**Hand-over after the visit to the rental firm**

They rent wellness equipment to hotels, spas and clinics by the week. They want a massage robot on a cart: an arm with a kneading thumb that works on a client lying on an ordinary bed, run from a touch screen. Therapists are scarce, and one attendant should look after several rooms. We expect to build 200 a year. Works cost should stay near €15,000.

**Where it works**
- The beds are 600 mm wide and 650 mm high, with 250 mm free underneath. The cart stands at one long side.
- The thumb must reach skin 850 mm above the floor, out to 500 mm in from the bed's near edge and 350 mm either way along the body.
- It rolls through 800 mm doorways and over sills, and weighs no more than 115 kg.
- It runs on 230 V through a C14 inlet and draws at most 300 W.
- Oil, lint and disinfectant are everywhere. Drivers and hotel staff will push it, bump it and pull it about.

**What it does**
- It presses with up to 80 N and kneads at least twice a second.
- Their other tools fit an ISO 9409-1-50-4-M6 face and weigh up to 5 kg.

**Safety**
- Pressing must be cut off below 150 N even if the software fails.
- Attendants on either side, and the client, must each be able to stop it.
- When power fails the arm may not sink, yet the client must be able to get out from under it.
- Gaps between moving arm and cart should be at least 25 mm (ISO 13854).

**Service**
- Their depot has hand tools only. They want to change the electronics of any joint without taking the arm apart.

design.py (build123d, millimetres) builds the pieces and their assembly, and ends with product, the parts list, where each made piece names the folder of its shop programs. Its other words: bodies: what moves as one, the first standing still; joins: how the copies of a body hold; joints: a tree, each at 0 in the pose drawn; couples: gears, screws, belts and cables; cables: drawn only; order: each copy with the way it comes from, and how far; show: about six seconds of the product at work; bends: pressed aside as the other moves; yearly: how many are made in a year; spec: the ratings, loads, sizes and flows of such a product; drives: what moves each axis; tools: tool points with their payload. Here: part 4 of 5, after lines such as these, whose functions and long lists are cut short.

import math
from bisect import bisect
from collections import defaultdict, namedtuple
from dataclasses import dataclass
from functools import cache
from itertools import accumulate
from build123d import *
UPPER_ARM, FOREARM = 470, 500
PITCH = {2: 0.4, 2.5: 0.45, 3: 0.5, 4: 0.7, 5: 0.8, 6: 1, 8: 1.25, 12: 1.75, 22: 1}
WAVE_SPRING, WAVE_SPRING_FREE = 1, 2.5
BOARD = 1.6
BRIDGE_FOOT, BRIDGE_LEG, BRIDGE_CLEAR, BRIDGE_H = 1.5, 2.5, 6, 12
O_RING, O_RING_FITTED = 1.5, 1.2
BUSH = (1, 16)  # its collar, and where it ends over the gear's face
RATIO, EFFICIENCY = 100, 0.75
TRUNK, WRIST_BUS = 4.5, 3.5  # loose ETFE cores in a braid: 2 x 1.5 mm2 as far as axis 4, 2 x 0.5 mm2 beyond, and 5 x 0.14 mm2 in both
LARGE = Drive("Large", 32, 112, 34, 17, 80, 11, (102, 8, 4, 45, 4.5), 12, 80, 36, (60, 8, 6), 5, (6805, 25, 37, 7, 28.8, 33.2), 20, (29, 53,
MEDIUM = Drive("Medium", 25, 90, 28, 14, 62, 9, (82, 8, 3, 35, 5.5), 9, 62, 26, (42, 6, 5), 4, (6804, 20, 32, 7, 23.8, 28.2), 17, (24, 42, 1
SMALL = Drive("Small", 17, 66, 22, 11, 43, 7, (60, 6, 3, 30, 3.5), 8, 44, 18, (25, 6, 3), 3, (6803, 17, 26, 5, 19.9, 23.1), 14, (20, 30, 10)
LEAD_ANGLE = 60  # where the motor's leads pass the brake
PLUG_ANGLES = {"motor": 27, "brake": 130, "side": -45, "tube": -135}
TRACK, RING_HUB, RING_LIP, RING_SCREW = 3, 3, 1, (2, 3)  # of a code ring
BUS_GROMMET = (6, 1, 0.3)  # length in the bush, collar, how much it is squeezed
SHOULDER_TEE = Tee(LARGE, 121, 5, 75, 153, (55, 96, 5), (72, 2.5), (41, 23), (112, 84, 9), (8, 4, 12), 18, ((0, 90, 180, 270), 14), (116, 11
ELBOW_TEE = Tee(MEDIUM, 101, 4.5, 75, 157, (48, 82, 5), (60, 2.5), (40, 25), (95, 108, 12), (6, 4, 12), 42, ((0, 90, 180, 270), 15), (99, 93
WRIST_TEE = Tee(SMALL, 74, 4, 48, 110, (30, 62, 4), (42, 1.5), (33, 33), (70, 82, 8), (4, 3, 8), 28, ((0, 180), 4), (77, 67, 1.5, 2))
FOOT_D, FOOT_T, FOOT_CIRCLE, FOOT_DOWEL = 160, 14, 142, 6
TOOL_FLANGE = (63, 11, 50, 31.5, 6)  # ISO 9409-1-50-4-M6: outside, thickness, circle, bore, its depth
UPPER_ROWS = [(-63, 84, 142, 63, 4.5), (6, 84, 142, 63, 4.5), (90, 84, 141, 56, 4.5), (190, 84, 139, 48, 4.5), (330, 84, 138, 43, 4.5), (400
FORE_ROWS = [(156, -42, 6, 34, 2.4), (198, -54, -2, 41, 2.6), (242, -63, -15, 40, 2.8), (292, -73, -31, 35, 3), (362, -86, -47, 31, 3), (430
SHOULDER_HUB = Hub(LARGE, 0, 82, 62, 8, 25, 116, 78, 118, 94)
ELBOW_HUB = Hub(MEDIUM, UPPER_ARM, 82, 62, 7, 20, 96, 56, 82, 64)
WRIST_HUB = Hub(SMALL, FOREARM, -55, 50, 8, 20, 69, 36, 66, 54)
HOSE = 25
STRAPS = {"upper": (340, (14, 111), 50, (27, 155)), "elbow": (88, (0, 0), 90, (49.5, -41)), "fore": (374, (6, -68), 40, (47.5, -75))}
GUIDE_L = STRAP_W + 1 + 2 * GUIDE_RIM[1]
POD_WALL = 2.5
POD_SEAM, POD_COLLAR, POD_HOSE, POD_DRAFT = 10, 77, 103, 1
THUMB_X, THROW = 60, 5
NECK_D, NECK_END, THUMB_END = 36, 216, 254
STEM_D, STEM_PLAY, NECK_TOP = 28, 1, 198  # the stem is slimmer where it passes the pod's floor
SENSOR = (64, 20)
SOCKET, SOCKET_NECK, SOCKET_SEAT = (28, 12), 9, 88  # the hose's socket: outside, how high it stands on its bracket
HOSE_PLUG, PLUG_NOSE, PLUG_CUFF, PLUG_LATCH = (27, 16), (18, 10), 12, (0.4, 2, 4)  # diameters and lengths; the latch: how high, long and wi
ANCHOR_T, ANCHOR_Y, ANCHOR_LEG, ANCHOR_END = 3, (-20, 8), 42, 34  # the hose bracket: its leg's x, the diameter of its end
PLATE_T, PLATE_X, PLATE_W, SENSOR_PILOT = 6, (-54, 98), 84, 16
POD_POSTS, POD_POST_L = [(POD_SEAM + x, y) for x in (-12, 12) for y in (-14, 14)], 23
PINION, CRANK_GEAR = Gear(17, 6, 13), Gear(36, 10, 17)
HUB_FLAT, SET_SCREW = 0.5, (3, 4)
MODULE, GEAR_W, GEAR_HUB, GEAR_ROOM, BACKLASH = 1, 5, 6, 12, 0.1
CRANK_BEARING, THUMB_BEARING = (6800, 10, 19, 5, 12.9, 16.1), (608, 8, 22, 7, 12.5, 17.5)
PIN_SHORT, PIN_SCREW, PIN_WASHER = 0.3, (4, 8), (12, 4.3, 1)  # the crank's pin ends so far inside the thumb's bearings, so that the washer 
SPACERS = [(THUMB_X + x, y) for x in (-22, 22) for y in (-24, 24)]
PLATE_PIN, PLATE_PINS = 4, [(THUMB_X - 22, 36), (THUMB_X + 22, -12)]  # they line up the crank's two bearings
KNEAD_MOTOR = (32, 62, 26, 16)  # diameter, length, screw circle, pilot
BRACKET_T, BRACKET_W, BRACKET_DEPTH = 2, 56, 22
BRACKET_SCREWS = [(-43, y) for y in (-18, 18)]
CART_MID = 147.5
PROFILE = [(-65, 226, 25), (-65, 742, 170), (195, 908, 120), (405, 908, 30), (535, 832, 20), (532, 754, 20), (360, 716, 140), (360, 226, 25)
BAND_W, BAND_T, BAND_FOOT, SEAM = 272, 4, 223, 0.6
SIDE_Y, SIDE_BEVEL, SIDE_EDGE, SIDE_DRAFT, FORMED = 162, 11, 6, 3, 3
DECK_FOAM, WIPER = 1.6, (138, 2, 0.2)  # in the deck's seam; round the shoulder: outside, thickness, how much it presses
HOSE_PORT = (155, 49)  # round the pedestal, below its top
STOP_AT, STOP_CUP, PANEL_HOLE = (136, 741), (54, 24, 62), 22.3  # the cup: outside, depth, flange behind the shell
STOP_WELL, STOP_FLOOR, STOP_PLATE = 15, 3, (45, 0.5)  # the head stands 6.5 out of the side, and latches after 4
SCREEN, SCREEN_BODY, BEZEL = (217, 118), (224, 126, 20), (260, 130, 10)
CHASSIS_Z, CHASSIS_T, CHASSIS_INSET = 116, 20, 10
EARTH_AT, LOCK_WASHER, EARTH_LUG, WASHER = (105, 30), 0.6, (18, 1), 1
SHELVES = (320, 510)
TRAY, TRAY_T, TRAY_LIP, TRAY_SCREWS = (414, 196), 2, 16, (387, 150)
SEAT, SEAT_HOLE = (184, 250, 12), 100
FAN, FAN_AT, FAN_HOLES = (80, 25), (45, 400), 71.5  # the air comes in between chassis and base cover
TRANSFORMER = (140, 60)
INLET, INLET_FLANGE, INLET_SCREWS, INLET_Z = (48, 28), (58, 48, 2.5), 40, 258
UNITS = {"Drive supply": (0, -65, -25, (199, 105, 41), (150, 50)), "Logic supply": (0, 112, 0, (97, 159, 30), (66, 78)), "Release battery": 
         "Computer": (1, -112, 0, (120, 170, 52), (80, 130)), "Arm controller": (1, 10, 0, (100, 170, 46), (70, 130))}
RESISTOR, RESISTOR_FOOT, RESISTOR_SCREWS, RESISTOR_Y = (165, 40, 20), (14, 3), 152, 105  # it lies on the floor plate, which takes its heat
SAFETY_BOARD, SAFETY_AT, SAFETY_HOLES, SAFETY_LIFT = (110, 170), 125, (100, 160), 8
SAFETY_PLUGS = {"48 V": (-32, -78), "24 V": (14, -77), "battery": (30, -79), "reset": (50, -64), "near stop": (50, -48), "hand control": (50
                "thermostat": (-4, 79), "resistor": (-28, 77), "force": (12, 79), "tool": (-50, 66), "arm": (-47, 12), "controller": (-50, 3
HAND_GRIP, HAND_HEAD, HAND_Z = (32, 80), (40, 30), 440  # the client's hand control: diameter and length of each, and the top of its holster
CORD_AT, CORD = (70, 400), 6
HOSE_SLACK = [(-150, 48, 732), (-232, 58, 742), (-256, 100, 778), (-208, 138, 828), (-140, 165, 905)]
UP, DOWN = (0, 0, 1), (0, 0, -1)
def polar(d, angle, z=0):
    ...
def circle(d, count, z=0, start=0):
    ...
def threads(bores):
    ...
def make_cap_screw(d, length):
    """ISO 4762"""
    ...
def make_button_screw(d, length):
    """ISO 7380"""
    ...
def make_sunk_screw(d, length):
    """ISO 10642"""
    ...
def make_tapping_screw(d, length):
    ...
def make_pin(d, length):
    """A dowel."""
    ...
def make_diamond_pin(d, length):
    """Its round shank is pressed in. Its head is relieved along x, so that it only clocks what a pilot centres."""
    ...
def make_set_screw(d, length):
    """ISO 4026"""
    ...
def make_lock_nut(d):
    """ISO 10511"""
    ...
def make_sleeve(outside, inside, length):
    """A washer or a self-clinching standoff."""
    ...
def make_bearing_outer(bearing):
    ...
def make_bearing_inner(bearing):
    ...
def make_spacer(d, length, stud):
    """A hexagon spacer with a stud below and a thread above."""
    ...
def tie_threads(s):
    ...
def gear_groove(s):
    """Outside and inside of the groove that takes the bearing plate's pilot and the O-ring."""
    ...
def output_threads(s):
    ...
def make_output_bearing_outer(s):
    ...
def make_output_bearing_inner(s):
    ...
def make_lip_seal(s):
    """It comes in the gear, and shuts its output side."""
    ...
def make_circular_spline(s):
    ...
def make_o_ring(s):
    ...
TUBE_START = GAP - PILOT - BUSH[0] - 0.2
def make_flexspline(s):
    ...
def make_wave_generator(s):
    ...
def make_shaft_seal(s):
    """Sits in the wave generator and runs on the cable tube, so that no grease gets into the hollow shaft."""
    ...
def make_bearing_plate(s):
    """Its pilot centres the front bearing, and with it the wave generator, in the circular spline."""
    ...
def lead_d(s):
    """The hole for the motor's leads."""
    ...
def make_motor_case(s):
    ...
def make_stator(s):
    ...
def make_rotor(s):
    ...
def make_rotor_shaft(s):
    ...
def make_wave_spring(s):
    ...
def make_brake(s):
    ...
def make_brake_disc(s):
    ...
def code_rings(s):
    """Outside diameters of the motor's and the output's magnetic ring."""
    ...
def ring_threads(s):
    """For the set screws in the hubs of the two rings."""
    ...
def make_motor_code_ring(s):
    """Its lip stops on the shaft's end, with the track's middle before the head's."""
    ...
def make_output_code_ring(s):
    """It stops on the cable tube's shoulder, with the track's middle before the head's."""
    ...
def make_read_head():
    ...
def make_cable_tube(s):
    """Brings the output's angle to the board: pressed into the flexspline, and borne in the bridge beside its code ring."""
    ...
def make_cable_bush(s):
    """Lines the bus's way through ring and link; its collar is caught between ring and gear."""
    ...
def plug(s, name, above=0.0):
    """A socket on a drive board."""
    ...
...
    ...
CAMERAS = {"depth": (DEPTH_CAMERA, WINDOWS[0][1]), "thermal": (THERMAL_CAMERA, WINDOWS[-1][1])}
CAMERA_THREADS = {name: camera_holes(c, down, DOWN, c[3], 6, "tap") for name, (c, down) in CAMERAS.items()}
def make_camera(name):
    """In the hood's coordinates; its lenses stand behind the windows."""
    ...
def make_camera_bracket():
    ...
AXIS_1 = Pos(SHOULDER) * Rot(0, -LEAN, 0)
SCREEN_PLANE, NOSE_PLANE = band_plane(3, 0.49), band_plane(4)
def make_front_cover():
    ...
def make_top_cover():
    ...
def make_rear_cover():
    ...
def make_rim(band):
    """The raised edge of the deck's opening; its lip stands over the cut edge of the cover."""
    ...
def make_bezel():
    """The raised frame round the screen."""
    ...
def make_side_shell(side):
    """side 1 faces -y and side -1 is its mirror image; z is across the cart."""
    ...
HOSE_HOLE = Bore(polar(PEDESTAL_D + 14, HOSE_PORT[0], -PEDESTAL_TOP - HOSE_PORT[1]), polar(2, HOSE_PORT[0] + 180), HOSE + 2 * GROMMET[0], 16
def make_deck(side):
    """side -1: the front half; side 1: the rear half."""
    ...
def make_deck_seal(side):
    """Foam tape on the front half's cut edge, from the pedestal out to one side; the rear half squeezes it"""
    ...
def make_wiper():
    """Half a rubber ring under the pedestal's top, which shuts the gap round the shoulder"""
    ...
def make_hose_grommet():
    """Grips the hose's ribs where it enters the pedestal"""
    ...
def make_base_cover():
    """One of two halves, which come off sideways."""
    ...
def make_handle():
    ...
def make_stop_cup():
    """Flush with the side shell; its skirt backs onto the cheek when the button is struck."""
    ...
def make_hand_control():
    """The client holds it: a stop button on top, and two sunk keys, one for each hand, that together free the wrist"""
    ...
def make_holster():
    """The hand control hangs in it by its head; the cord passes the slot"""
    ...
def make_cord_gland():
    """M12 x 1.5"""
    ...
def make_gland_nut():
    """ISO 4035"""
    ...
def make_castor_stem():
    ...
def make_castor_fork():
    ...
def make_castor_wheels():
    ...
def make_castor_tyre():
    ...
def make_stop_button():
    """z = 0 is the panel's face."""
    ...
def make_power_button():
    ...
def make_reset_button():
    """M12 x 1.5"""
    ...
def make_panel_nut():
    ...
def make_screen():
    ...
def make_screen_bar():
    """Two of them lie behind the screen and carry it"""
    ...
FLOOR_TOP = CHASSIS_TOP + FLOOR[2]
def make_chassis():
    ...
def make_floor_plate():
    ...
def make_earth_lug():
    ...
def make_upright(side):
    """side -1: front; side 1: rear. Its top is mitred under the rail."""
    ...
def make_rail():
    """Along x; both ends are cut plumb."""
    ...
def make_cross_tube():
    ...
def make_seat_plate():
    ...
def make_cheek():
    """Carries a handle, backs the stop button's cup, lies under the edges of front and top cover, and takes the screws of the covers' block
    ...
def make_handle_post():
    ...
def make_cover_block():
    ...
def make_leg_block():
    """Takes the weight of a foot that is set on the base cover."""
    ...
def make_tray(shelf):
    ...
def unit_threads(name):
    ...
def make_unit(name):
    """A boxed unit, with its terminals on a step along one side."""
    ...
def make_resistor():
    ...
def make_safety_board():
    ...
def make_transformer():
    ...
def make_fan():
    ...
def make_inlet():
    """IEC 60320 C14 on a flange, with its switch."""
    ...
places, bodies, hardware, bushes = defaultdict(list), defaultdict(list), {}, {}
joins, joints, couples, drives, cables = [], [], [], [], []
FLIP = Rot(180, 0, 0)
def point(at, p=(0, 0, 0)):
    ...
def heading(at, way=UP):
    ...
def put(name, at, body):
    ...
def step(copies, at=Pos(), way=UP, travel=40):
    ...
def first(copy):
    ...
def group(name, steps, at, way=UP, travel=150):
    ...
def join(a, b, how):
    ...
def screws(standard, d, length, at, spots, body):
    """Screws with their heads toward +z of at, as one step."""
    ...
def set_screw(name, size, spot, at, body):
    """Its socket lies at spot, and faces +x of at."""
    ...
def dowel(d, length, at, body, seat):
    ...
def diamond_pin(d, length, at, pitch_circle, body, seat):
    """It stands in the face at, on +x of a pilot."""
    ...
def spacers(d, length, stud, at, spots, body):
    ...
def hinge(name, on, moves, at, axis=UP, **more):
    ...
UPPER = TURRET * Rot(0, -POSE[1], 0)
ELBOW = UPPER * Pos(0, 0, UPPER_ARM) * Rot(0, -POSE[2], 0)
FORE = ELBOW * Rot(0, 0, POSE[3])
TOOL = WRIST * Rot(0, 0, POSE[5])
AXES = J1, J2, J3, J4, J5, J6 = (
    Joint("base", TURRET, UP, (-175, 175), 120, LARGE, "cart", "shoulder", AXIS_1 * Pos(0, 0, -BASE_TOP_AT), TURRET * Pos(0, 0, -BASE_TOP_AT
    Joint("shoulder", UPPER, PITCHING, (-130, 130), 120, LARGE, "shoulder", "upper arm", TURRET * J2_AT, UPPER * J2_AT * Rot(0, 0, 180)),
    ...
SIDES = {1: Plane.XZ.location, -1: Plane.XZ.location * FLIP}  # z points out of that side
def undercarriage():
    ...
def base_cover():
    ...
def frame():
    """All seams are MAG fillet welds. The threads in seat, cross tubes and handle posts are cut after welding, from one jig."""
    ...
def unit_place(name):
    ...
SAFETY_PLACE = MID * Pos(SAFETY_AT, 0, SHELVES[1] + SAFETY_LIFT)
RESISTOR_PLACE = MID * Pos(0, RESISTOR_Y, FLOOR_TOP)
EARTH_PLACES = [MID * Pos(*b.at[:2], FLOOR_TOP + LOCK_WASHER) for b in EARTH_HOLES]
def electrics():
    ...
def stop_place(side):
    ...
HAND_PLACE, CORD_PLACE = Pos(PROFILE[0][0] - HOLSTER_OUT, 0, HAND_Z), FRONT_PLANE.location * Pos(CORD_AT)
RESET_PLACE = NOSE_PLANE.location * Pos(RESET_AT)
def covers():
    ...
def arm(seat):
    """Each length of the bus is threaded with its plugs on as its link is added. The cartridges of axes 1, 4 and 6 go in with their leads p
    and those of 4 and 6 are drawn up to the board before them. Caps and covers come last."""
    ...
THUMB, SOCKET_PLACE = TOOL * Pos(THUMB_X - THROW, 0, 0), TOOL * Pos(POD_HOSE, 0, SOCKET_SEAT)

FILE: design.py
def kneading_drive(plate):
    """The motor's pinion turns a crank, whose pin carries the thumb round a small circle."""
    centre, beside = TOOL * Pos(THUMB_X, 0, 0), TOOL * Pos(KNEAD_AT)
    meshed = beside * Rot(0, 0, 90 + 3 * 360 / PINION.teeth)
    upper, crank, gear = put("Motor plate", TOOL, "tool"), put("Crank", centre, "crank"), put("Crank gear", centre, "crank")
    motor, shaft, pinion = put("Kneading motor", beside, "tool"), put("Kneading motor shaft", meshed, "pinion"), put("Pinion", meshed, "pinion")
    fix = lambda g, at, body: set_screw("Set screw", SET_SCREW, set_screw_hole(g).at, at, body)
    bearing = lambda z, seat, fit: [join(put("Crank bearing outer", centre * Pos(0, 0, z), "tool"), seat, "glue"), join(put("Crank bearing inner", centre * Pos(0, 0, z), "crank"), crank, fit)]
    hinge("knead", "tool", "crank", centre)
    hinge("pinion", "tool", "pinion", beside)
    hinge("thumb", "crank", "thumb", THUMB)
    couples.append({"follows": "pinion", "drive": "knead", "ratio": -CRANK_GEAR.teeth / PINION.teeth, "between": [pinion, gear]})
    drives.append({"joint": "knead", "by": [motor, shaft], "rated": 1, "peak": 2.5, "speed": 840})
    head = [first(upper), step([motor, shaft], TOOL, DOWN, 25), screws("ISO4762", 3, 10, TOOL * Pos(0, 0, MOTOR_PLATE_UNDER), KNEAD_SCREWS, "tool"), step(pinion, TOOL, UP, 15), fix(PINION, meshed, "pinion")]
    return [step(bearing(CRANK_JOURNAL, plate, "press"), TOOL, UP, 8), step(crank, TOOL, UP, 30), step(gear, TOOL, DOWN, 20), fix(CRANK_GEAR, centre, "crank"),
            *[dowel(PLATE_PIN, PLATE_UNDER - MOTOR_FACE, TOOL * Pos(x, y, PLATE_UNDER) * FLIP, "tool", plate) for x, y in PLATE_PINS],
            spacers(3, GEAR_ROOM, PLATE_T, TOOL * FLIP, [(x, -y, -PLATE_TOP) for x, y in SPACERS], "tool"), *group("kneading motor", head, TOOL, DOWN, 20),
            screws("ISO4762", 3, 10, TOOL * FLIP, [(x, -y, -MOTOR_FACE) for x, y in SPACERS], "tool"), step(bearing(MOTOR_FACE, upper, "glue"), TOOL, DOWN, 70)]


def thumb():
    """It goes on while the hood is still off: a bar reaches the crank's web between the pod's spacers, and holds it against the screw's 2 Nm."""
    stem = put("Thumb stem", THUMB, "thumb")
    seats = [THUMB * Pos(0, 0, STEM_SEAT - k * THUMB_BEARING[3]) for k in (1, 2)]
    bearings = [step([join(put("Thumb bearing outer", at, "thumb"), stem, "glue"), put("Thumb bearing inner", at, "crank")], TOOL, DOWN, 16) for at in seats]
    seal = step(join(put("Neck seal", THUMB * Pos(0, 0, NECK_TOP), "thumb"), stem, "press"), TOOL, DOWN, 25)
    return [*group("thumb", [first(stem), *bearings, seal], TOOL, UP, 25), step(put("Thumb washer", THUMB * Pos(0, 0, STEM_SEAT), "crank"), TOOL, UP, 50),
            {**screws("ISO4762", *PIN_SCREW, THUMB, [(0, 0, STEM_SEAT + PIN_WASHER[2])], "crank"), "travel": 55}, step(join(put("Thumb tip", THUMB * Pos(0, 0, NECK_END), "thumb"), stem, "press"), TOOL, UP, 20)]


def pod():
    """The socket's leads are plugged into motor, cameras and sensor while all lies open; the hose is plugged in last."""
    sight, plate = TOOL * HOOD.location, put("Tool plate", TOOL, "tool")
    cameras = [first(put("Camera bracket", TOOL, "tool"))]
    for name, (camera, _) in CAMERAS.items():
        cameras += [step(put(f"{name.title()} camera", sight, "tool"), sight, DOWN, 10), screws("ISO4762", camera[3], 6, sight * Pos(0, 0, BRACKET_T), [b.at for b in CAMERA_THREADS[name]], "tool")]
    anchor = [first(put("Hose bracket", TOOL, "tool")), *[step(put(name, SOCKET_PLACE * at, "tool"), TOOL, way, 12) for name, at, way in (("Hose socket", Pos(), DOWN), ("Panel nut", Pos(0, 0, ANCHOR_T) * FLIP, UP))]]
    unit = [first(plate), *kneading_drive(plate), *group("cameras", cameras, TOOL, DOWN, 10), screws("ISO4762", 3, 6, TOOL * FLIP, [(x, -y, BRACKET_T - PLATE_TOP) for x, y in BRACKET_SCREWS], "tool"),
            step([put("Lid post", TOOL * Pos(spot), "tool") for spot in LID_SPOTS.values()], TOOL, DOWN, 10), screws("ISO4762", 4, 12, TOOL * Pos(0, 0, PLATE_UNDER), LID_SPOTS.values(), "tool")]
    return [diamond_pin(6, 16, TOOL * Pos(0, 0, FLANGE_FACE), TOOL_FLANGE[2], "tool", "Tool flange-1"), *group("hose bracket", anchor, TOOL, UP, 70), step(put("Force sensor", TOOL, "tool"), TOOL, UP, 15),
            screws("ISO4762", 6, 25, TOOL, circle(TOOL_FLANGE[2], 4, PLATE_TOP - 8, 45), "tool"),
            *group("tool", unit, TOOL, UP, 90), screws("ISO4762", 5, 12, TOOL, circle(TOOL_FLANGE[2], 4, PLATE_UNDER), "tool"),
            spacers(3, POD_POST_L, PLATE_T, TOOL * Pos(0, 0, PLATE_UNDER), POD_POSTS, "tool"), step(put("Pod nose", TOOL, "tool"), TOOL, (1, 0, 0), 130), *thumb(), step(put("Pod hood", TOOL, "tool"), TOOL, (-1, 0, 0), 125),
            screws("ISO7380", 3, 8, TOOL * Pos(0, 0, PLATE_UNDER + POD_POST_L + POD_WALL), POD_POSTS, "tool"),
            screws("ISO7380", 3, 8, TOOL * FLIP, [(x, -y, POD_WALL + 0.1 - LID_UNDER) for x, y in LID_SPOTS.values()], "tool"),
            step(join(put("Hose plug", SOCKET_PLACE, "tool"), "Hose socket-1", "snap"), TOOL, DOWN, 30)]


STRAPPED = {"upper": ("Upper strap", UPPER, "upper arm", "Upper arm-1"), "elbow": ("Elbow strap", ELBOW, "elbow", "Elbow housing-1"), "fore": ("Forearm strap", FORE, "forearm", "Forearm-1")}
order = undercarriage()
frame_steps, seat_plate = frame()
order += frame_steps + arm(seat_plate) + pod() + electrics() + base_cover() + covers()
for (name, at, body, link), (z, middle, _, hose) in zip(STRAPPED.values(), STRAPS.values()):
    guide, strap = put("Hose guide", at * Pos(*hose, z), body), put(name, at, body)
    joins.extend([strap, other, "tie"] for other in (link, guide))
    order += [step(guide, at, (Vector(*hose) - Vector(*middle)).normalized(), 20), {"put": [strap], "in_place": "wound"}]


# ================================================================ Cables
def way(body, at, *points):
    return [[body, point(at, p)] for p in points]


def aimed(body, at, p, along):
    """A point that a cable passes along a given line."""
    return [[body, point(at, p), heading(at, along)]]


def cable(d, finish, *ways):
    through = [spot for part in ways for spot in part]
    for k, spot in enumerate(through):
        steps = Vector(through[min(k + 1, len(through) - 1)][1]) - Vector(spot[1]), Vector(spot[1]) - Vector(through[max(k - 1, 0)][1])
        along = sum((v.normalized() / v.length ** 0.5 for v in steps if v.length), Vector())
        if spot[2:]:
            along = Vector(spot[2]) * along.dot(Vector(spot[2]))
        spot[2:] = [[round(v, 4) for v in along.normalized()]]
    cables.append({"d": d, "finish": finish, "through": through})


def arch(j, a, b, z):
    """Two quarter turns from above a over to above b, on a board's side of a cartridge."""
    a, b = Vector(*tuple(a)[:2], z), Vector(*tuple(b)[:2], z)
    r, along = min((b - a).length / 2, j.drive.bend), (b - a).normalized()
    turn = lambda end, way: aimed(j.case, j.at, end, UP) + aimed(j.case, j.at, end + along * (way * r) - Vector(0, 0, r), along)
    return turn(a, 1) + turn(b, -1)[::-1][(b - a).length < 2 * r + 2 :]


def through_tube(j):
    """From the grommet on the output side, down the hollow shaft and over the saddle to the board.
    The plugs pass one behind the other: 9.6 across the corners in a bore of 10, 11.5 in one of 12, 12.6 in one of 14."""
    s = j.drive
    gripped = aimed(j.output, j.at, (0, 0, BUSH[1] + BUS_GROMMET[1]), UP) + aimed(j.output, j.at, (0, 0, TUBE_START - 4), UP)
    return gripped + way(j.case, j.at, (0, 0, s.board_top)) + arch(j, (0, 0), plug(s, "tube"), s.tube_end) + way(j.case, j.at, plug(s, "tube"))


def beside_motor(j, t):
    """From the branch, between motor case and barrel, to the board."""
    s, lane = j.drive, j.drive.case_d / 2 + 3.5
    turn = aimed(j.case, j.at, (lane + s.bend, 0, -t.offset), (1, 0, 0)) + aimed(j.case, j.at, (lane, 0, -t.offset - s.bend), UP)
    return turn + arch(j, (lane, 0), plug(s, "side"), s.board_top - 3) + way(j.case, j.at, plug(s, "side"))


def wire_arm():
    for j in AXES:
        s, port = j.drive, polar(j.drive.brake[2], LEAD_ANGLE)
        for colour, (x, y, _) in zip(("orange", "yellow", "brown"), circle(0.42 * lead_d(s), 3, start=LEAD_ANGLE + 180)):
            a, b = Vector(port) + (x, y, 0), Vector(plug(s, "motor")) + (x, y, 0)
            cable(0.34 * lead_d(s), f"{colour} rubber", way(j.case, j.at, (a.X, a.Y, s.stator_end), (a.X, a.Y, s.brake_end)), arch(j, a, b, s.board_top - 3), way(j.case, j.at, b))
        for colour, turn in (("blue", -1), ("white", 1)):
            side, socket = polar(s.brake[2] + lead_d(s), LEAD_ANGLE + 1.5 * turn), Vector(plug(s, "brake")) + polar(2 * turn, PLUG_ANGLES["brake"] + 90)
            under = (0, s.brake[2] / 2 - 2 + turn / 2, s.board_top - BRIDGE_CLEAR + 1.5)  # they pass under the bridge
            cable(0.9, f"{colour} rubber", way(j.case, j.at, (*side[:2], s.brake_end), (*side[:2], s.board_top), under), arch(j, socket + (6, 0), socket, s.board_top - BRIDGE_CLEAR - 2), way(j.case, j.at, socket))
    inlet = plug(LARGE, "side")
    cable(TRUNK, "black rubber", at_socket("arm")[::-1], way("cart", SAFETY_PLACE, (-90, -20, 85)), way("cart", J1.at, (22, -24, -BASE_L - 60)), aimed("cart", J1.at, (*inlet[:2], inlet[2] - 25), UP), way("cart", J1.at, inlet))
    cable(TRUNK, "black rubber", through_tube(J1)[::-1], beside_motor(J2, SHOULDER_TEE))
    lane = (UPPER_ROWS[0][1] + UPPER_ROWS[0][2]) / 2
    cable(TRUNK, "black rubber", through_tube(J2)[::-1], aimed("upper arm", UPPER, (0, lane, 21), UP), way("upper arm", UPPER, (6, lane, 150), (-6, lane, 320)), aimed("upper arm", UPPER, (0, lane, UPPER_ARM - 21), UP), through_tube(J3))
    cable(TRUNK, "black rubber", beside_motor(J3, ELBOW_TEE)[::-1], through_tube(J4))
    start = Vector(plug(MEDIUM, "side"))
    round_saddle = aimed("forearm", J4.at, start - (0, 0, 5), UP) + aimed("forearm", J4.at, start + (-2, 12, -17), (-0.2, 1, 0)) + aimed("forearm", FORE, (11, -3, 238), (0, 1, -0.1))
    beam = [(0, (y0 + y1) / 2, z) for z, y0, y1, *_ in FORE_ROWS[3:6]]
    cable(WRIST_BUS, "black rubber", way("forearm", J4.at, start), round_saddle, way("forearm", FORE, (8, -26, 244), (2, -43, 262), *beam), aimed("forearm", FORE, (0, -83, FOREARM - 18), UP), through_tube(J5))
    end = plug(SMALL, "side")
    cable(WRIST_BUS, "black rubber", beside_motor(J5, WRIST_TEE)[:1:-1], aimed("wrist", J6.at, end, UP))
    cable(WRIST_BUS, "black rubber", through_tube(J6)[::-1], way("tool", TOOL, (0, 0, PLATE_TOP - 8)))  # LOGIC, ground and data for the sensor


def strapped(link):
    z, _, _, hose = STRAPS[link]
    return [spot for k in (-1, 1) for spot in aimed(STRAPPED[link][2], STRAPPED[link][1], (*hose, z + k * GUIDE_L / 2), UP)]


def wire_tool():
    """The ribbed hose, and the leads that leave it at each end."""
    port = [Vector(HOSE_HOLE.at) + Vector(HOSE_HOLE.along) * k for k in (16, -25)]
    cable(HOSE, "#9a9c98 plastic", *[aimed("cart", AXIS_1, p, HOSE_HOLE.along) for p in port], way("cart", Pos(), *HOSE_SLACK), way("upper arm", UPPER, (-36, 173, 115)), strapped("upper"),
          way("upper arm", UPPER, (54, 155, 430), (82, 118, 510)), way("elbow", ELBOW, (52, 42, -88), (70, -12, -40), (66, -34, 16)), strapped("elbow"),
          way("forearm", FORE, (50, -52, 190), (50, -64, 270)), strapped("fore"), way("forearm", FORE, (62, -72, 432), (116, -54, 482)),
          way("tool", TOOL, (72, -34, -108), (POD_HOSE + 4, -4, -56), (POD_HOSE, 0, 20), (POD_HOSE, 0, SOCKET_SEAT + PLUG_END + PLUG_CUFF)))
    out = lambda x, y: aimed("tool", SOCKET_PLACE, (x, y, SOCKET_NECK), UP)
    cable(4, "black rubber", out(2.6, 0), way("tool", TOOL, (POD_HOSE - 1, 7, 113), (THUMB_X + KNEAD_MOTOR[0] / 2 + 12, KNEAD_AT[1] - 4, 121), (THUMB_X + KNEAD_MOTOR[0] / 2, KNEAD_AT[1], 122)))
    cable(2, "yellow rubber", out(-6, -2), way("tool", TOOL, (88, -12, 116), (62, -40, 126), (44, -45, 134), (26, -41, 145)), aimed("tool", TOOL, polar(SENSOR[0], -60, SENSOR_TOP + 6), polar(2, -60)))  # the second force channel
    for side, (camera, down) in zip((-1, 1), CAMERAS.values()):
        cable(3, "grey rubber", out(-1.6, side * 2.4), way("tool", TOOL, (96, side * 20, 109), (80, side * 45, 109), (42, side * 52, 109), (-24, side * 45, 109)), way("tool", TOOL * HOOD.location, (side * 33, down, BRACKET_DEPTH + 10), (side * 32, down, BRACKET_DEPTH - 3), *[(side * camera[0] / 2, down, 10)] * (camera[0] < BRACKET_W)))
    for d, colour, aside, end in ((6, "grey", 0, terminal("Computer", 60)), (4, "black", 7, at_socket("tool")), (2, "yellow", 11, at_socket("force"))):
        round_base = [port[0], polar(SHOULDER_TEE.barrel + 18, HOSE_PORT[0] - 10, -162), polar(FOOT_D + 20, HOSE_PORT[0] - 28, -200), (-SEAT[0] / 2, 76, -220)]
        cable(d, f"{colour} rubber", way("cart", AXIS_1 * Pos(0, 0, aside), *round_base), way("cart", Pos(0, aside, 0), (-22, 70, 640), (-8, 60, 600), (60, 60, 580 + 2 * aside)), end)


def terminal(name, y):
    """Down onto a unit's terminal step."""
    long, _, high = UNITS[name][3]
    return way("cart", unit_place(name), (long / 2 - 7, y, high + 14), (long / 2 - 7, y, 0.6 * high))


def at_socket(name):
    """Down onto the safety board."""
    return way("cart", SAFETY_PLACE, (*SAFETY_PLUGS[name], 36), (*SAFETY_PLUGS[name], BOARD))


def wire_cart():
    at = lambda *points: way("cart", Pos(), *points)
    rim, low, high = CART_MID + TRANSFORMER[0] / 2, SHELVES[0], SHELVES[1]
    lane = TRAY[1] / 2 + 14
    rise = lambda x, side, z0, z1: at((x, side * (lane - 12), z0), (x, side * lane, z0 + 25), (x, side * lane, z1 - 25), (x, side * (lane - 12), z1))
    inlet = PROFILE[7][0] - 26
    lug = lambda k: way("cart", EARTH_PLACES[k], (EARTH_LUG[0] + 10, 0, 8), (EARTH_LUG[0], 0, 2.2))
    cable(7, "black rubber", at((inlet, -8, INLET_Z), (inlet - 40, -8, INLET_Z - 15), (rim + 30, -4, FLOOR_TOP + 38), (rim, 0, FLOOR_TOP + 30)))
    cable(3, "#7fb83a rubber", at((inlet, 12, INLET_Z), (inlet - 22, 18, INLET_Z - 25), (inlet - 35, EARTH_AT[1], FLOOR_TOP + 40)), lug(0))
    for x, name, y in ((CART_MID + 135, "Logic supply", -45), (CART_MID + 45, "Drive supply", -28)):  # each case has its own earth wire
        cable(3, "#7fb83a rubber", lug(1)[::-1], rise(x, -1, FLOOR_TOP + 30, low + 60), terminal(name, y))
    for x, name, y in ((CART_MID - 20, "Drive supply", -40), (CART_MID + 20, "Logic supply", -60)):
        cable(6, "black rubber", at((x, -TRANSFORMER[0] / 2 + 3, FLOOR_TOP + 30)), rise(x, -1, FLOOR_TOP + 45, low + 55), terminal(name, y))
    cable(6, "red rubber", terminal("Drive supply", -10)[::-1], rise(CART_MID + 70, -1, low + 70, high + 50), at_socket("48 V"))
    for name, y in (("resistor", -8), ("thermostat", 8)):
        end = RESISTOR[0] / 2 - RESISTOR_FOOT[0]
        cable(4, "red rubber", way("cart", RESISTOR_PLACE, (end, y, 12), (end + 15, y, 16)), rise(CART_MID + 110 + y, 1, FLOOR_TOP + 90, high + 60), at_socket(name))
    cable(4, "red rubber", terminal("Logic supply", -25)[::-1], rise(CART_MID + 115, -1, low + 90, high + 60), at_socket("24 V"))
    cable(4, "red rubber", terminal("Logic supply", 35)[::-1], at((CART_MID + 70, 55, low + 80)), terminal("Release battery", 10))
    cable(4, "red rubber", terminal("Release battery", -10)[::-1], rise(CART_MID + 95, -1, low + 110, high + 70), at_socket("battery"))
    cable(CORD, "grey rubber", way("cart", HAND_PLACE, (0, 0, -HAND_GRIP[1]), (0, 0, -HAND_GRIP[1] - 30), (-14, -35, -170), (-36, -CORD_AT[0], -90)), way("cart", CORD_PLACE, (0, 0, 30), (0, 0, 20), (0, 0, -10), (0, 0, -30)),
          rise(CART_MID - 60, -1, low + 110, high + 85), at((CART_MID + 100, -20, high + 95)), at_socket("hand control"))
    cable(4, "red rubber", terminal("Logic supply", 50)[::-1], rise(CART_MID + 80, 1, low + 80, high + 72), terminal("Arm controller", 65))
    cable(4, "red rubber", terminal("Logic supply", 20)[::-1], rise(CART_MID + 20, 1, low + 90, high + 72), terminal("Computer", 30))
    cable(4, "grey rubber", terminal("Arm controller", 20)[::-1], at_socket("controller"))
    cable(5, "blue rubber", terminal("Computer", -30)[::-1], at((CART_MID, -45, high + 80)), terminal("Arm controller", -60))
    cable(5, "black rubber", terminal("Computer", 0)[::-1], at((200, 0, 620), (340, 0, 720), (420, 0, 800)), way("cart", SCREEN_PLANE.location, (0, 0, -40), (0, 0, -BAND_T - SCREEN_BODY[2])))
    cable(3, "black rubber", terminal("Computer", -10)[::-1], at((210, -15, 615), (345, -15, 712), (440, -6, 785)), way("cart", NOSE_PLANE.location, (0, 0, -50), (0, 0, -30)))
    cable(4, "yellow rubber", at_socket("reset")[::-1], at((325, -45, 620), (348, -25, 712), (440, -60, 780)), way("cart", RESET_PLACE, (0, 0, -45), (0, 0, -22)))
    for side in SIDES:
        cable(4, "yellow rubber", way("cart", stop_place(side), (0, 0, -40), (0, 0, -50)), at((175, -side * 78, 745), (230, -side * 70, 690), (265, -side * 55, 600)), at_socket("near stop" if side > 0 else "far stop"))
        for colour, y in (("black", 0), ("red", 4)):
            fan = PROFILE[7][0] - BAND_T - FAN[1]
            cable(1.5, f"{colour} rubber", terminal("Logic supply", side * (4 + y))[::-1], at((fan - 8, side * (FAN_AT[0] + y), FAN_AT[1] - 5), (fan, side * (FAN_AT[0] + y), FAN_AT[1])))


wire_arm()
wire_tool()
wire_cart()

if __name__ == "__main__":
    assembly = Compound(children=[
        *[at * make_chassis() for at in places["Chassis"]],  # Chassis
        *[at * make_castor_stem() for at in places["Castor stem"]],  # Castor stem
        *[at * make_castor_fork() for at in places["Castor fork"]],  # Castor fork
        *[at * make_castor_wheels() for at in places["Castor wheels"]],  # Castor wheels
        *[at * make_castor_tyre() for at in places["Castor tyre"]],  # Castor tyre
        *[at * make_base_cover() for at in places["Base cover"]],  # Base cover
        *[at * make_cover_block() for at in places["Cover block"]],  # Cover block
        *[at * make_leg_block() for at in places["Leg block"]],  # Leg block
        *[at * make_floor_plate() for at in places["Floor plate"]],  # Floor plate
        *[at * make_upright(-1) for at in places["Front upright"]],  # Front upright
        *[at * make_upright(1) for at in places["Rear upright"]],  # Rear upright
        *[at * make_rail() for at in places["Rail"]],  # Rail
        *[at * make_seat_plate() for at in places["Seat plate"]],  # Seat plate
        *[at * make_cross_tube() for at in places["Cross tube"]],  # Cross tube
        *[at * make_cheek() for at in places["Cheek"]],  # Cheek
        *[at * make_handle_post() for at in places["Handle post"]],  # Handle post
        *[at * make_sleeve(10, 5.3, LOCK_WASHER) for at in places["Lock washer"]],  # Lock washer
        *[at * make_earth_lug() for at in places["Earth lug"]],  # Earth lug
        *[at * make_sleeve(10, 5.3, WASHER) for at in places["Washer"]],  # Washer
        *[at * make_transformer() for at in places["Transformer"]],  # Transformer
        *[at * make_tray(0) for at in places["Power tray"]],  # Power tray
        *[at * make_tray(1) for at in places["Control tray"]],  # Control tray
        *[at * make_sleeve(4.2, 3, SAFETY_LIFT) for at in places["Standoff"]],  # Standoff
        *[at * make_safety_board() for at in places["Safety board"]],  # Safety board
        *[at * make_unit("Drive supply") for at in places["Drive supply"]],  # Drive supply
        *[at * make_unit("Logic supply") for at in places["Logic supply"]],  # Logic supply
        *[at * make_unit("Release battery") for at in places["Release battery"]],  # Release battery
        *[at * make_resistor() for at in places["Brake resistor"]],  # Brake resistor
        *[at * make_unit("Computer") for at in places["Computer"]],  # Computer
        *[at * make_unit("Arm controller") for at in places["Arm controller"]],  # Arm controller
        *[at * make_front_cover() for at in places["Front cover"]],  # Front cover
        *[at * make_top_cover() for at in places["Top cover"]],  # Top cover
        *[at * make_rear_cover() for at in places["Rear cover"]],  # Rear cover
        *[at * make_rim("front") for at in places["Front rim"]],  # Front rim
        *[at * make_rim("top") for at in places["Top rim"]],  # Top rim
        *[at * make_deck(-1) for at in places["Front deck"]],  # Front deck
        *[at * make_deck(1) for at in places["Rear deck"]],  # Rear deck
        *[at * make_deck_seal(1) for at in places["Near deck seal"]],  # Near deck seal
        *[at * make_deck_seal(-1) for at in places["Far deck seal"]],  # Far deck seal
        *[at * make_wiper() for at in places["Pedestal wiper"]],  # Pedestal wiper
        *[at * make_hose_grommet() for at in places["Hose grommet"]],  # Hose grommet
        *[at * make_side_shell(1) for at in places["Near side shell"]],  # Near side shell
        *[at * make_side_shell(-1) for at in places["Far side shell"]],  # Far side shell
        *[at * make_handle() for at in places["Handle"]],  # Handle
        *[at * make_stop_cup() for at in places["Stop cup"]],  # Stop cup
        *[at * make_sleeve(STOP_PLATE[0], PANEL_HOLE, STOP_PLATE[1]) for at in places["Stop plate"]],  # Stop plate
        *[at * make_stop_button() for at in places["Stop button"]],  # Stop button
        *[at * make_power_button() for at in places["Power button"]],  # Power button
        *[at * make_reset_button() for at in places["Reset button"]],  # Reset button
        *[at * make_panel_nut() for at in places["Panel nut"]],  # Panel nut
        *[at * make_screen() for at in places["Screen"]],  # Screen
        *[at * make_bezel() for at in places["Screen bezel"]],  # Screen bezel
        *[at * make_screen_bar() for at in places["Screen bar"]],  # Screen bar
        *[at * make_fan() for at in places["Fan"]],  # Fan
        *[at * make_inlet() for at in places["Mains inlet"]],  # Mains inlet
        *[at * make_holster() for at in places["Holster"]],  # Holster
        *[at * make_hand_control() for at in places["Hand control"]],  # Hand control
        *[at * make_cord_gland() for at in places["Cord gland"]],  # Cord gland
        *[at * make_gland_nut() for at in places["Gland nut"]],  # Gland nut
        *[at * make_arm_base() for at in places["Arm base"]],  # Arm base
        *[at * make_roll_ring(LARGE, SHOULDER_TEE) for at in places["Base ring"]],  # Base ring
        *[at * make_roll_ring(MEDIUM, ELBOW_TEE) for at in places["Forearm ring"]],  # Forearm ring
        *[at * make_housing(SHOULDER_TEE) for at in places["Shoulder housing"]],  # Shoulder housing
        *[at * make_cap(SHOULDER_TEE) for at in places["Shoulder cap"]],  # Shoulder cap
        *[at * make_cap_gasket(SHOULDER_TEE) for at in places["Shoulder gasket"]],  # Shoulder gasket
        *[at * make_pitch_ring(SHOULDER_TEE) for at in places["Shoulder ring"]],  # Shoulder ring
        *[at * make_cover(SHOULDER_HUB) for at in places["Shoulder cover"]],  # Shoulder cover
        *[at * make_housing(ELBOW_TEE) for at in places["Elbow housing"]],  # Elbow housing
        *[at * make_cap(ELBOW_TEE) for at in places["Elbow cap"]],  # Elbow cap
        *[at * make_cap_gasket(ELBOW_TEE) for at in places["Elbow gasket"]],  # Elbow gasket
        *[at * make_pitch_ring(ELBOW_TEE) for at in places["Elbow ring"]],  # Elbow ring
        *[at * make_cover(ELBOW_HUB) for at in places["Elbow cover"]],  # Elbow cover
        *[at * make_housing(WRIST_TEE) for at in places["Wrist housing"]],  # Wrist housing
        *[at * make_cap(WRIST_TEE) for at in places["Wrist cap"]],  # Wrist cap
        *[at * make_cap_gasket(WRIST_TEE) for at in places["Wrist gasket"]],  # Wrist gasket
        *[at * make_pitch_ring(WRIST_TEE) for at in places["Wrist ring"]],  # Wrist ring
        *[at * make_cover(WRIST_HUB) for at in places["Wrist cover"]],  # Wrist cover
        *[at * make_upper_arm() for at in places["Upper arm"]],  # Upper arm
        *[at * make_forearm() for at in places["Forearm"]],  # Forearm
        *[at * make_oval_cover() for at in places["Oval cover"]],  # Oval cover

        *[at * make_wrist_sleeve() for at in places["Wrist sleeve"]],  # Wrist sleeve
        *[at * make_tool_flange() for at in places["Tool flange"]],  # Tool flange
        *[at * make_strap("upper") for at in places["Upper strap"]],  # Upper strap
        *[at * make_strap("elbow") for at in places["Elbow strap"]],  # Elbow strap
        *[at * make_strap("fore") for at in places["Forearm strap"]],  # Forearm strap
        *[at * make_hose_guide() for at in places["Hose guide"]],  # Hose guide
        *[at * make_motor_case(LARGE) for at in places["Large motor case"]],  # Large motor case
        *[at * make_bearing_plate(LARGE) for at in places["Large bearing plate"]],  # Large bearing plate
        *[at * make_stator(LARGE) for at in places["Large stator"]],  # Large stator
        *[at * make_rotor(LARGE) for at in places["Large rotor"]],  # Large rotor
        *[at * make_rotor_shaft(LARGE) for at in places["Large rotor shaft"]],  # Large rotor shaft
        *[at * make_bearing_outer(LARGE.bearing) for at in places["Large bearing outer"]],  # Large bearing outer
        *[at * make_bearing_inner(LARGE.bearing) for at in places["Large bearing inner"]],  # Large bearing inner
        *[at * make_wave_spring(LARGE) for at in places["Large wave spring"]],  # Large wave spring
        *[at * make_output_bearing_outer(LARGE) for at in places["Large output bearing outer"]],  # Large output bearing outer
        *[at * make_output_bearing_inner(LARGE) for at in places["Large output bearing inner"]],  # Large output bearing inner
        *[at * make_lip_seal(LARGE) for at in places["Large lip seal"]],  # Large lip seal
        *[at * make_circular_spline(LARGE) for at in places["Large circular spline"]],  # Large circular spline
        *[at * make_flexspline(LARGE) for at in places["Large flexspline"]],  # Large flexspline
        *[at * make_wave_generator(LARGE) for at in places["Large wave generator"]],  # Large wave generator
        *[at * make_cable_tube(LARGE) for at in places["Large cable tube"]],  # Large cable tube
        *[at * make_shaft_seal(LARGE) for at in places["Large shaft seal"]],  # Large shaft seal
        *[at * make_o_ring(LARGE) for at in places["Large O-ring"]],  # Large O-ring
        *[at * make_bearing_outer(LARGE.tube_bearing) for at in places["Large tube bearing outer"]],  # Large tube bearing outer
        *[at * make_bearing_inner(LARGE.tube_bearing) for at in places["Large tube bearing inner"]],  # Large tube bearing inner
        *[at * make_brake(LARGE) for at in places["Large brake"]],  # Large brake
        *[at * make_brake_disc(LARGE) for at in places["Large brake disc"]],  # Large brake disc
        *[at * make_motor_code_ring(LARGE) for at in places["Large motor code ring"]],  # Large motor code ring
        *[at * make_output_code_ring(LARGE) for at in places["Large output code ring"]],  # Large output code ring
        *[at * make_drive_board(LARGE) for at in places["Large drive board"]],  # Large drive board
        *[at * make_cable_bridge(LARGE) for at in places["Large cable bridge"]],  # Large cable bridge
        *[at * make_cable_bush(LARGE) for at in places["Large cable bush"]],  # Large cable bush
        *[at * make_cable_saddle(LARGE) for at in places["Large cable saddle"]],  # Large cable saddle
        *[at * make_bus_grommet(LARGE) for at in places["Large bus grommet"]],  # Large bus grommet
        *[at * make_motor_case(MEDIUM) for at in places["Medium motor case"]],  # Medium motor case
        *[at * make_bearing_plate(MEDIUM) for at in places["Medium bearing plate"]],  # Medium bearing plate
        *[at * make_stator(MEDIUM) for at in places["Medium stator"]],  # Medium stator
        *[at * make_rotor(MEDIUM) for at in places["Medium rotor"]],  # Medium rotor
        *[at * make_rotor_shaft(MEDIUM) for at in places["Medium rotor shaft"]],  # Medium rotor shaft
        *[at * make_bearing_outer(MEDIUM.bearing) for at in places["Medium bearing outer"]],  # Medium bearing outer
        *[at * make_bearing_inner(MEDIUM.bearing) for at in places["Medium bearing inner"]],  # Medium bearing inner
        *[at * make_wave_spring(MEDIUM) for at in places["Medium wave spring"]],  # Medium wave spring
        *[at * make_output_bearing_outer(MEDIUM) for at in places["Medium output bearing outer"]],  # Medium output bearing outer
        *[at * make_output_bearing_inner(MEDIUM) for at in places["Medium output bearing inner"]],  # Medium output bearing inner
        *[at * make_lip_seal(MEDIUM) for at in places["Medium lip seal"]],  # Medium lip seal
        *[at * make_circular_spline(MEDIUM) for at in places["Medium circular spline"]],  # Medium circular spline
        *[at * make_flexspline(MEDIUM) for at in places["Medium flexspline"]],  # Medium flexspline
        *[at * make_wave_generator(MEDIUM) for at in places["Medium wave generator"]],  # Medium wave generator
        *[at * make_cable_tube(MEDIUM) for at in places["Medium cable tube"]],  # Medium cable tube
        *[at * make_shaft_seal(MEDIUM) for at in places["Medium shaft seal"]],  # Medium shaft seal
        *[at * make_o_ring(MEDIUM) for at in places["Medium O-ring"]],  # Medium O-ring
        *[at * make_bearing_outer(MEDIUM.tube_bearing) for at in places["Medium tube bearing outer"]],  # Medium tube bearing outer
        *[at * make_bearing_inner(MEDIUM.tube_bearing) for at in places["Medium tube bearing inner"]],  # Medium tube bearing inner
        *[at * make_brake(MEDIUM) for at in places["Medium brake"]],  # Medium brake
        *[at * make_brake_disc(MEDIUM) for at in places["Medium brake disc"]],  # Medium brake disc
        *[at * make_motor_code_ring(MEDIUM) for at in places["Medium motor code ring"]],  # Medium motor code ring
        *[at * make_output_code_ring(MEDIUM) for at in places["Medium output code ring"]],  # Medium output code ring
        *[at * make_drive_board(MEDIUM) for at in places["Medium drive board"]],  # Medium drive board
        *[at * make_cable_bridge(MEDIUM) for at in places["Medium cable bridge"]],  # Medium cable bridge
        *[at * make_cable_bush(MEDIUM) for at in places["Medium cable bush"]],  # Medium cable bush
        *[at * make_cable_saddle(MEDIUM) for at in places["Medium cable saddle"]],  # Medium cable saddle
        *[at * make_bus_grommet(MEDIUM) for at in places["Medium bus grommet"]],  # Medium bus grommet
        *[at * make_motor_case(SMALL) for at in places["Small motor case"]],  # Small motor case
        *[at * make_bearing_plate(SMALL) for at in places["Small bearing plate"]],  # Small bearing plate
        *[at * make_stator(SMALL) for at in places["Small stator"]],  # Small stator
        *[at * make_rotor(SMALL) for at in places["Small rotor"]],  # Small rotor
        *[at * make_rotor_shaft(SMALL) for at in places["Small rotor shaft"]],  # Small rotor shaft
        *[at * make_bearing_outer(SMALL.bearing) for at in places["Small bearing outer"]],  # Small bearing outer
        *[at * make_bearing_inner(SMALL.bearing) for at in places["Small bearing inner"]],  # Small bearing inner
        *[at * make_wave_spring(SMALL) for at in places["Small wave spring"]],  # Small wave spring
        *[at * make_output_bearing_outer(SMALL) for at in places["Small output bearing outer"]],  # Small output bearing outer
        *[at * make_output_bearing_inner(SMALL) for at in places["Small output bearing inner"]],  # Small output bearing inner
        *[at * make_lip_seal(SMALL) for at in places["Small lip seal"]],  # Small lip seal
        *[at * make_circular_spline(SMALL) for at in places["Small circular spline"]],  # Small circular spline
        *[at * make_flexspline(SMALL) for at in places["Small flexspline"]],  # Small flexspline
        *[at * make_wave_generator(SMALL) for at in places["Small wave generator"]],  # Small wave generator
        *[at * make_cable_tube(SMALL) for at in places["Small cable tube"]],  # Small cable tube
        *[at * make_shaft_seal(SMALL) for at in places["Small shaft seal"]],  # Small shaft seal
        *[at * make_o_ring(SMALL) for at in places["Small O-ring"]],  # Small O-ring
        *[at * make_bearing_outer(SMALL.tube_bearing) for at in places["Small tube bearing outer"]],  # Small tube bearing outer
        *[at * make_bearing_inner(SMALL.tube_bearing) for at in places["Small tube bearing inner"]],  # Small tube bearing inner
        *[at * make_brake(SMALL) for at in places["Small brake"]],  # Small brake
        *[at * make_brake_disc(SMALL) for at in places["Small brake disc"]],  # Small brake disc
        *[at * make_motor_code_ring(SMALL) for at in places["Small motor code ring"]],  # Small motor code ring
        *[at * make_output_code_ring(SMALL) for at in places["Small output code ring"]],  # Small output code ring
        *[at * make_drive_board(SMALL) for at in places["Small drive board"]],  # Small drive board
        *[at * make_cable_bridge(SMALL) for at in places["Small cable bridge"]],  # Small cable bridge
        *[at * make_cable_bush(SMALL) for at in places["Small cable bush"]],  # Small cable bush
        *[at * make_cable_saddle(SMALL) for at in places["Small cable saddle"]],  # Small cable saddle
        *[at * make_bus_grommet(SMALL) for at in places["Small bus grommet"]],  # Small bus grommet
        *[at * make_cable_tie(TRUNK) for at in places["Trunk tie"]],  # Trunk tie
        *[at * make_cable_tie(WRIST_BUS) for at in places["Wrist bus tie"]],  # Wrist bus tie
        *[at * make_read_head() for at in places["Read head"]],  # Read head
        *[at * make_hose_socket() for at in places["Hose socket"]],  # Hose socket
        *[at * make_hose_plug() for at in places["Hose plug"]],  # Hose plug
        *[at * make_hose_bracket() for at in places["Hose bracket"]],  # Hose bracket
        *[at * make_force_sensor() for at in places["Force sensor"]],  # Force sensor
        *[at * make_tool_plate() for at in places["Tool plate"]],  # Tool plate
        *[at * make_motor_plate() for at in places["Motor plate"]],  # Motor plate
        *[at * make_knead_motor() for at in places["Kneading motor"]],  # Kneading motor
        *[at * make_knead_shaft() for at in places["Kneading motor shaft"]],  # Kneading motor shaft
        *[at * make_gear(PINION) for at in places["Pinion"]],  # Pinion
        *[at * make_gear(CRANK_GEAR) for at in places["Crank gear"]],  # Crank gear
        *[at * make_crank() for at in places["Crank"]],  # Crank
        *[at * make_lid_post() for at in places["Lid post"]],  # Lid post
        *[at * make_bearing_outer(CRANK_BEARING) for at in places["Crank bearing outer"]],  # Crank bearing outer
        *[at * make_bearing_inner(CRANK_BEARING) for at in places["Crank bearing inner"]],  # Crank bearing inner
        *[at * make_bearing_outer(THUMB_BEARING) for at in places["Thumb bearing outer"]],  # Thumb bearing outer
        *[at * make_bearing_inner(THUMB_BEARING) for at in places["Thumb bearing inner"]],  # Thumb bearing inner
        *[at * make_sleeve(*PIN_WASHER) for at in places["Thumb washer"]],  # Thumb washer
        *[at * make_set_screw(*SET_SCREW) for at in places["Set screw"]],  # Set screw
        *[at * make_set_screw(*RING_SCREW) for at in places["Ring set screw"]],  # Ring set screw
        *[at * make_camera_bracket() for at in places["Camera bracket"]],  # Camera bracket
        *[at * make_camera("depth") for at in places["Depth camera"]],  # Depth camera
        *[at * make_camera("thermal") for at in places["Thermal camera"]],  # Thermal camera
        *[at * make_pod_half(1) for at in places["Pod nose"]],  # Pod nose
        *[at * make_pod_half(-1) for at in places["Pod hood"]],  # Pod hood
        *[at * make_thumb_stem() for at in places["Thumb stem"]],  # Thumb stem
        *[at * make_neck_seal() for at in places["Neck seal"]],  # Neck seal
        *[at * make_thumb_tip() for at in places["Thumb tip"]],  # Thumb tip
        *[at * make_cap_screw(2, 10) for at in places["Screw M2x10"]],  # Screw M2x10
        *[at * make_cap_screw(2.5, 6) for at in places["Screw M2.5x6"]],  # Screw M2.5x6
        *[at * make_cap_screw(2.5, 8) for at in places["Screw M2.5x8"]],  # Screw M2.5x8
        *[at * make_cap_screw(2.5, 12) for at in places["Screw M2.5x12"]],  # Screw M2.5x12
        *[at * make_cap_screw(3, 6) for at in places["Screw M3x6"]],  # Screw M3x6
        *[at * make_cap_screw(3, 8) for at in places["Screw M3x8"]],  # Screw M3x8
        *[at * make_cap_screw(3, 10) for at in places["Screw M3x10"]],  # Screw M3x10
        *[at * make_cap_screw(3, 12) for at in places["Screw M3x12"]],  # Screw M3x12
        *[at * make_cap_screw(3, 16) for at in places["Screw M3x16"]],  # Screw M3x16
        *[at * make_cap_screw(3, 20) for at in places["Screw M3x20"]],  # Screw M3x20
        *[at * make_cap_screw(3, 30) for at in places["Screw M3x30"]],  # Screw M3x30
        *[at * make_cap_screw(3, 35) for at in places["Screw M3x35"]],  # Screw M3x35
        *[at * make_cap_screw(4, 8) for at in places["Screw M4x8"]],  # Screw M4x8
        *[at * make_cap_screw(4, 12) for at in places["Screw M4x12"]],  # Screw M4x12
        *[at * make_cap_screw(4, 16) for at in places["Screw M4x16"]],  # Screw M4x16
        *[at * make_cap_screw(4, 45) for at in places["Screw M4x45"]],  # Screw M4x45
        *[at * make_cap_screw(5, 8) for at in places["Screw M5x8"]],  # Screw M5x8
        *[at * make_cap_screw(5, 12) for at in places["Screw M5x12"]],  # Screw M5x12
        *[at * make_cap_screw(5, 20) for at in places["Screw M5x20"]],  # Screw M5x20
        *[at * make_cap_screw(6, 16) for at in places["Screw M6x16"]],  # Screw M6x16
        *[at * make_cap_screw(6, 25) for at in places["Screw M6x25"]],  # Screw M6x25
        *[at * make_cap_screw(8, 25) for at in places["Screw M8x25"]],  # Screw M8x25
        *[at * make_cap_screw(8, 80) for at in places["Screw M8x80"]],  # Screw M8x80
        *[at * make_button_screw(3, 8) for at in places["Button screw M3x8"]],  # Button screw M3x8
        *[at * make_button_screw(3, 12) for at in places["Button screw M3x12"]],  # Button screw M3x12
        *[at * make_button_screw(4, 6) for at in places["Button screw M4x6"]],  # Button screw M4x6
        *[at * make_button_screw(4, 8) for at in places["Button screw M4x8"]],  # Button screw M4x8
        *[at * make_button_screw(4, 35) for at in places["Button screw M4x35"]],  # Button screw M4x35
        *[at * make_sunk_screw(3, 8) for at in places["Sunk screw M3x8"]],  # Sunk screw M3x8
        *[at * make_sunk_screw(4, 12) for at in places["Sunk screw M4x12"]],  # Sunk screw M4x12
        *[at * make_tapping_screw(4.2, 16) for at in places["Tapping screw 4.2x16"]],  # Tapping screw 4.2x16
        *[at * make_tapping_screw(4.2, 32) for at in places["Tapping screw 4.2x32"]],  # Tapping screw 4.2x32
        *[at * make_diamond_pin(3, 10) for at in places["Dowel 3x10"]],  # Dowel 3x10
        *[at * make_diamond_pin(3, 18) for at in places["Dowel 3x18"]],  # Dowel 3x18
        *[at * make_diamond_pin(4, 10) for at in places["Dowel 4x10"]],  # Dowel 4x10
        *[at * make_diamond_pin(4, 18) for at in places["Dowel 4x18"]],  # Dowel 4x18
        *[at * make_pin(4, 24) for at in places["Dowel 4x24"]],  # Dowel 4x24
        *[at * make_diamond_pin(5, 10) for at in places["Dowel 5x10"]],  # Dowel 5x10
        *[at * make_diamond_pin(5, 18) for at in places["Dowel 5x18"]],  # Dowel 5x18
        *[at * make_diamond_pin(6, 16) for at in places["Dowel 6x16"]],  # Dowel 6x16
        *[at * make_pin(6, 20) for at in places["Dowel 6x20"]],  # Dowel 6x20
        *[at * make_spacer(2.5, 28, 7) for at in places["Spacer M2.5x28"]],  # Spacer M2.5x28
        *[at * make_spacer(3, 12, 6) for at in places["Spacer M3x12"]],  # Spacer M3x12
        *[at * make_spacer(3, 18, 7) for at in places["Spacer M3x18"]],  # Spacer M3x18
        *[at * make_spacer(3, 23, 6) for at in places["Spacer M3x23"]],  # Spacer M3x23
        *[at * make_spacer(3, 42, 7) for at in places["Spacer M3x42"]],  # Spacer M3x42
        *[at * make_lock_nut(3) for at in places["Lock nut M3"]],  # Lock nut M3
        *[at * make_lock_nut(4) for at in places["Lock nut M4"]],  # Lock nut M4
    ])

WHITE, PURPLE, CHROME = "#eeeeea paint", "#7f5cc0 paint", "chrome"
ALUMINIUM, CASTING, STEEL = "aluminium 6061-T6", "aluminium A356", "mild steel S235"


def made(name, material, finish):
    return {name: {"folder": name.lower().replace(" ", "_"), "material": material, "finish": finish}}


def bought(name, what, grams, finish="steel", material="steel", bores=(), **more):
    return {name: {"bought": what, "grams": grams, "material": material, "finish": finish, **({"threads": threads(bores)} if bores else {}), **more}}


def male(d, z0, z1, pitch=None):
    return [{"male": True, "d": d, "pitch": pitch or PITCH[d], "from": [0, 0, z0], "to": [0, 0, z1]}]


# grams: output bearing's rings, circular spline, flexspline, wave generator, stator, rotor, brake, its disc
DRIVE_GRAMS = {LARGE: (540, 490, 580, 130, 330, 690, 300, 360, 40), MEDIUM: (280, 250, 340, 65, 160, 345, 115, 170, 22), SMALL: (110, 110, 155, 30, 58, 100, 28, 52, 9)}


def drive_pieces(s):
    n, g, (watts, torque), (average, peak) = s.name, DRIVE_GRAMS[s], s.motor, s.gear_limits
    gear = f"flat strain wave reducer size {s.size}, {RATIO}:1, with sealed crossed roller output bearing and hollow-shaft seal, limits {average} Nm average, {peak} Nm peak"
    motor, stop = f"frameless servo motor {s.stator[0]} x {s.stator[1]}, 48 V {watts} W, {torque} Nm continuous", f"spring-applied disc brake {s.brake[0]}, 24 V 5 W, {s.holding} Nm"
    return {
        **made(f"{n} motor case", ALUMINIUM, "aluminium"), **made(f"{n} bearing plate", ALUMINIUM, "aluminium"), **made(f"{n} rotor shaft", "steel C45", "steel"),
        **made(f"{n} cable tube", "steel C45", "steel"), **made(f"{n} drive board", "FR4", "green"), **made(f"{n} cable bridge", ALUMINIUM, "aluminium"),
        **bought(f"{n} output bearing outer", gear, g[0]), **bought(f"{n} output bearing inner", gear, g[1], bores=output_threads(s)),
        **bought(f"{n} circular spline", gear, g[2], bores=tie_threads(s)), **bought(f"{n} flexspline", gear, g[3]), **bought(f"{n} wave generator", gear, g[4]),
        **bought(f"{n} lip seal", gear, round(s.output_d / 16), "black rubber", "rubber NBR"), **bought(f"{n} shaft seal", gear, 1, "black rubber", "rubber NBR"),
        f"{n} O-ring": {"bought": f"ORING {gear_groove(s)[1]}x{O_RING}"},
        **bought(f"{n} stator", motor, g[5], "copper"), **bought(f"{n} rotor", motor, g[6], "blackened steel"),
        **bought(f"{n} brake", stop, g[7], "blackened steel"), **bought(f"{n} brake disc", stop, g[8]),
        **bought(f"{n} cable bush", f"flanged nylon bush {s.tube[1]} x {s.bush_d}", 1, "black plastic", "PA6"), **made(f"{n} cable saddle", "PA12", "white plastic"),
        **bought(f"{n} bus grommet", f"slit strain-relief grommet {s.tube[1]} for a {s.bus} cable", 1, "black rubber", "rubber NBR"),
        **bought(f"{n} wave spring", f"wave spring washer for bearing {s.bearing[0]}, {WAVE_SPRING_FREE} high when free", 1, material="spring steel"),
        **bought(f"{n} motor code ring", f"incremental magnetic encoder ring {code_rings(s)[0]} on a set-screw hub", 10, "blackened steel", bores=ring_threads(s)[:1]),
        **bought(f"{n} output code ring", f"absolute magnetic encoder ring {code_rings(s)[1]} on a set-screw hub, 19 bit", 7, "blackened steel", bores=ring_threads(s)[1:]),
        **{f"{n} {name} {ring}": {"bought": f"BEARING {b[0]}"} for name, b in (("bearing", s.bearing), ("tube bearing", s.tube_bearing)) for ring in ("outer", "inner")},  # all 2RS: the front one keeps the grease from motor and brake
    }


CASTOR = "twin-wheel swivel castor 100 with total brake, stem M12, 80 kg"
KNEADER = "brushless planetary gear motor 32, 24 V 20 W, 300 rpm, 0.5 Nm, with built-in RS-485 driver and M8 plug"
pieces = {
    **made("Chassis", STEEL, "dark grey paint"), **made("Floor plate", STEEL, "dark grey paint"), **made("Seat plate", STEEL, "dark grey paint"), **made("Cheek", STEEL, "dark grey paint"),
    **made("Front upright", STEEL, "dark grey paint"), **made("Rear upright", STEEL, "dark grey paint"), **made("Rail", STEEL, "dark grey paint"), **made("Cross tube", STEEL, "dark grey paint"), **made("Handle post", STEEL, "dark grey paint"),
    **made("Power tray", "galvanised steel DX51D", "zinc steel"), **made("Control tray", "galvanised steel DX51D", "zinc steel"), **made("Safety board", "FR4", "green"),
    **made("Base cover", "ABS V0", WHITE), **made("Near side shell", "ABS V0", WHITE), **made("Far side shell", "ABS V0", WHITE),
    **made("Front cover", "ABS V0", WHITE), **made("Top cover", "ABS V0", WHITE), **made("Rear cover", "ABS V0", WHITE), **made("Cover block", "ABS", "white plastic"), **made("Leg block", "ABS", "white plastic"),
    **made("Front deck", "ABS V0", "#232326 plastic"), **made("Rear deck", "ABS V0", "#232326 plastic"), **made("Front rim", "ABS V0", WHITE), **made("Top rim", "ABS V0", WHITE),
    **made("Handle", "PA6-GF30", "#7f5cc0 plastic"), **made("Stop cup", "PA12", WHITE), **made("Holster", "PA12", WHITE),
    **made("Screen bezel", "ABS V0", WHITE), **made("Screen bar", "galvanised steel DX51D", "zinc steel"), **made("Pedestal wiper", "rubber NBR", "black rubber"),
    **{k: v for end in ("Near", "Far") for k, v in bought(f"{end} deck seal", f"self-adhesive closed-cell NBR foam tape {FORMED} x {DECK_FOAM}", 0.3, "black rubber", "foam").items()},
    **bought("Castor stem", CASTOR, 70, "zinc steel", threads=male(12, CHASSIS_Z, CHASSIS_Z + CHASSIS_T - 2)), **bought("Castor fork", CASTOR, 230, "#c9c9c4 plastic", "PA6"),
    **bought("Castor wheels", CASTOR, 200, "#d8d8d2 plastic", "PA6"), **bought("Castor tyre", CASTOR, 65, "#55575a plastic", "TPU"),
    **bought("Transformer", "medical toroidal isolating transformer 230 V 300 VA with thermal fuse", 3900, "black plastic", "copper"),
    **bought("Drive supply", "enclosed power supply 230 V to 48 V 336 W, 7 A, limited to 17.5 A for 5 s, with power factor correction", 900, "aluminium", "aluminium", unit_threads("Drive supply")),
    **bought("Logic supply", "enclosed power supply 230 V to 24 V 150 W with power factor correction", 480, "aluminium", "aluminium", unit_threads("Logic supply")),
    **bought("Brake resistor", "aluminium-clad braking resistor 6.8 ohm 100 W with thermostat", 240, "#b89b4a paint", "aluminium"),
    **bought("Release battery", "NiMH backup battery module 24 V 0.8 Ah with charger and fuse", 480, "black paint", "aluminium", unit_threads("Release battery")),
    **bought("Computer", "fanless industrial computer 24 V 35 W", 1400, "dark grey paint", "aluminium", unit_threads("Computer")),
    **bought("Arm controller", "real-time motion controller 24 V 10 W, RS-485, two watchdog outputs, six inputs", 800, "black paint", "aluminium", unit_threads("Arm controller")),
    **bought("Screen", "9 inch touch screen module 24 V 6 W", 480, "#0c0c10 plastic", "glass"),
    **bought("Fan", "fan 80 x 25, 24 V 2 W", 80, "black plastic", "PBT-GF30"),
    **bought("Mains inlet", "IEC 60320 C14 flange inlet with switch and two fuses T 3.15 A, 250 V", 40, "black plastic", "PA6"),
    **bought("Stop button", "emergency stop button 22, two normally closed contacts, 24 V 3 A", 50, "#b3161b plastic", "PA6", threads=male(22, 0, -14)),
    **bought("Stop plate", f"yellow backing plate {STOP_PLATE[0]} for a 22 emergency stop", 1, "#e2b91e plastic", "PVC"),
    **bought("Hand control", "hand-held stop button with two normally closed contacts and two sunk hold-to-run keys in series, 24 V 1 A", 140, "#d8d8d2 plastic", "ABS"),
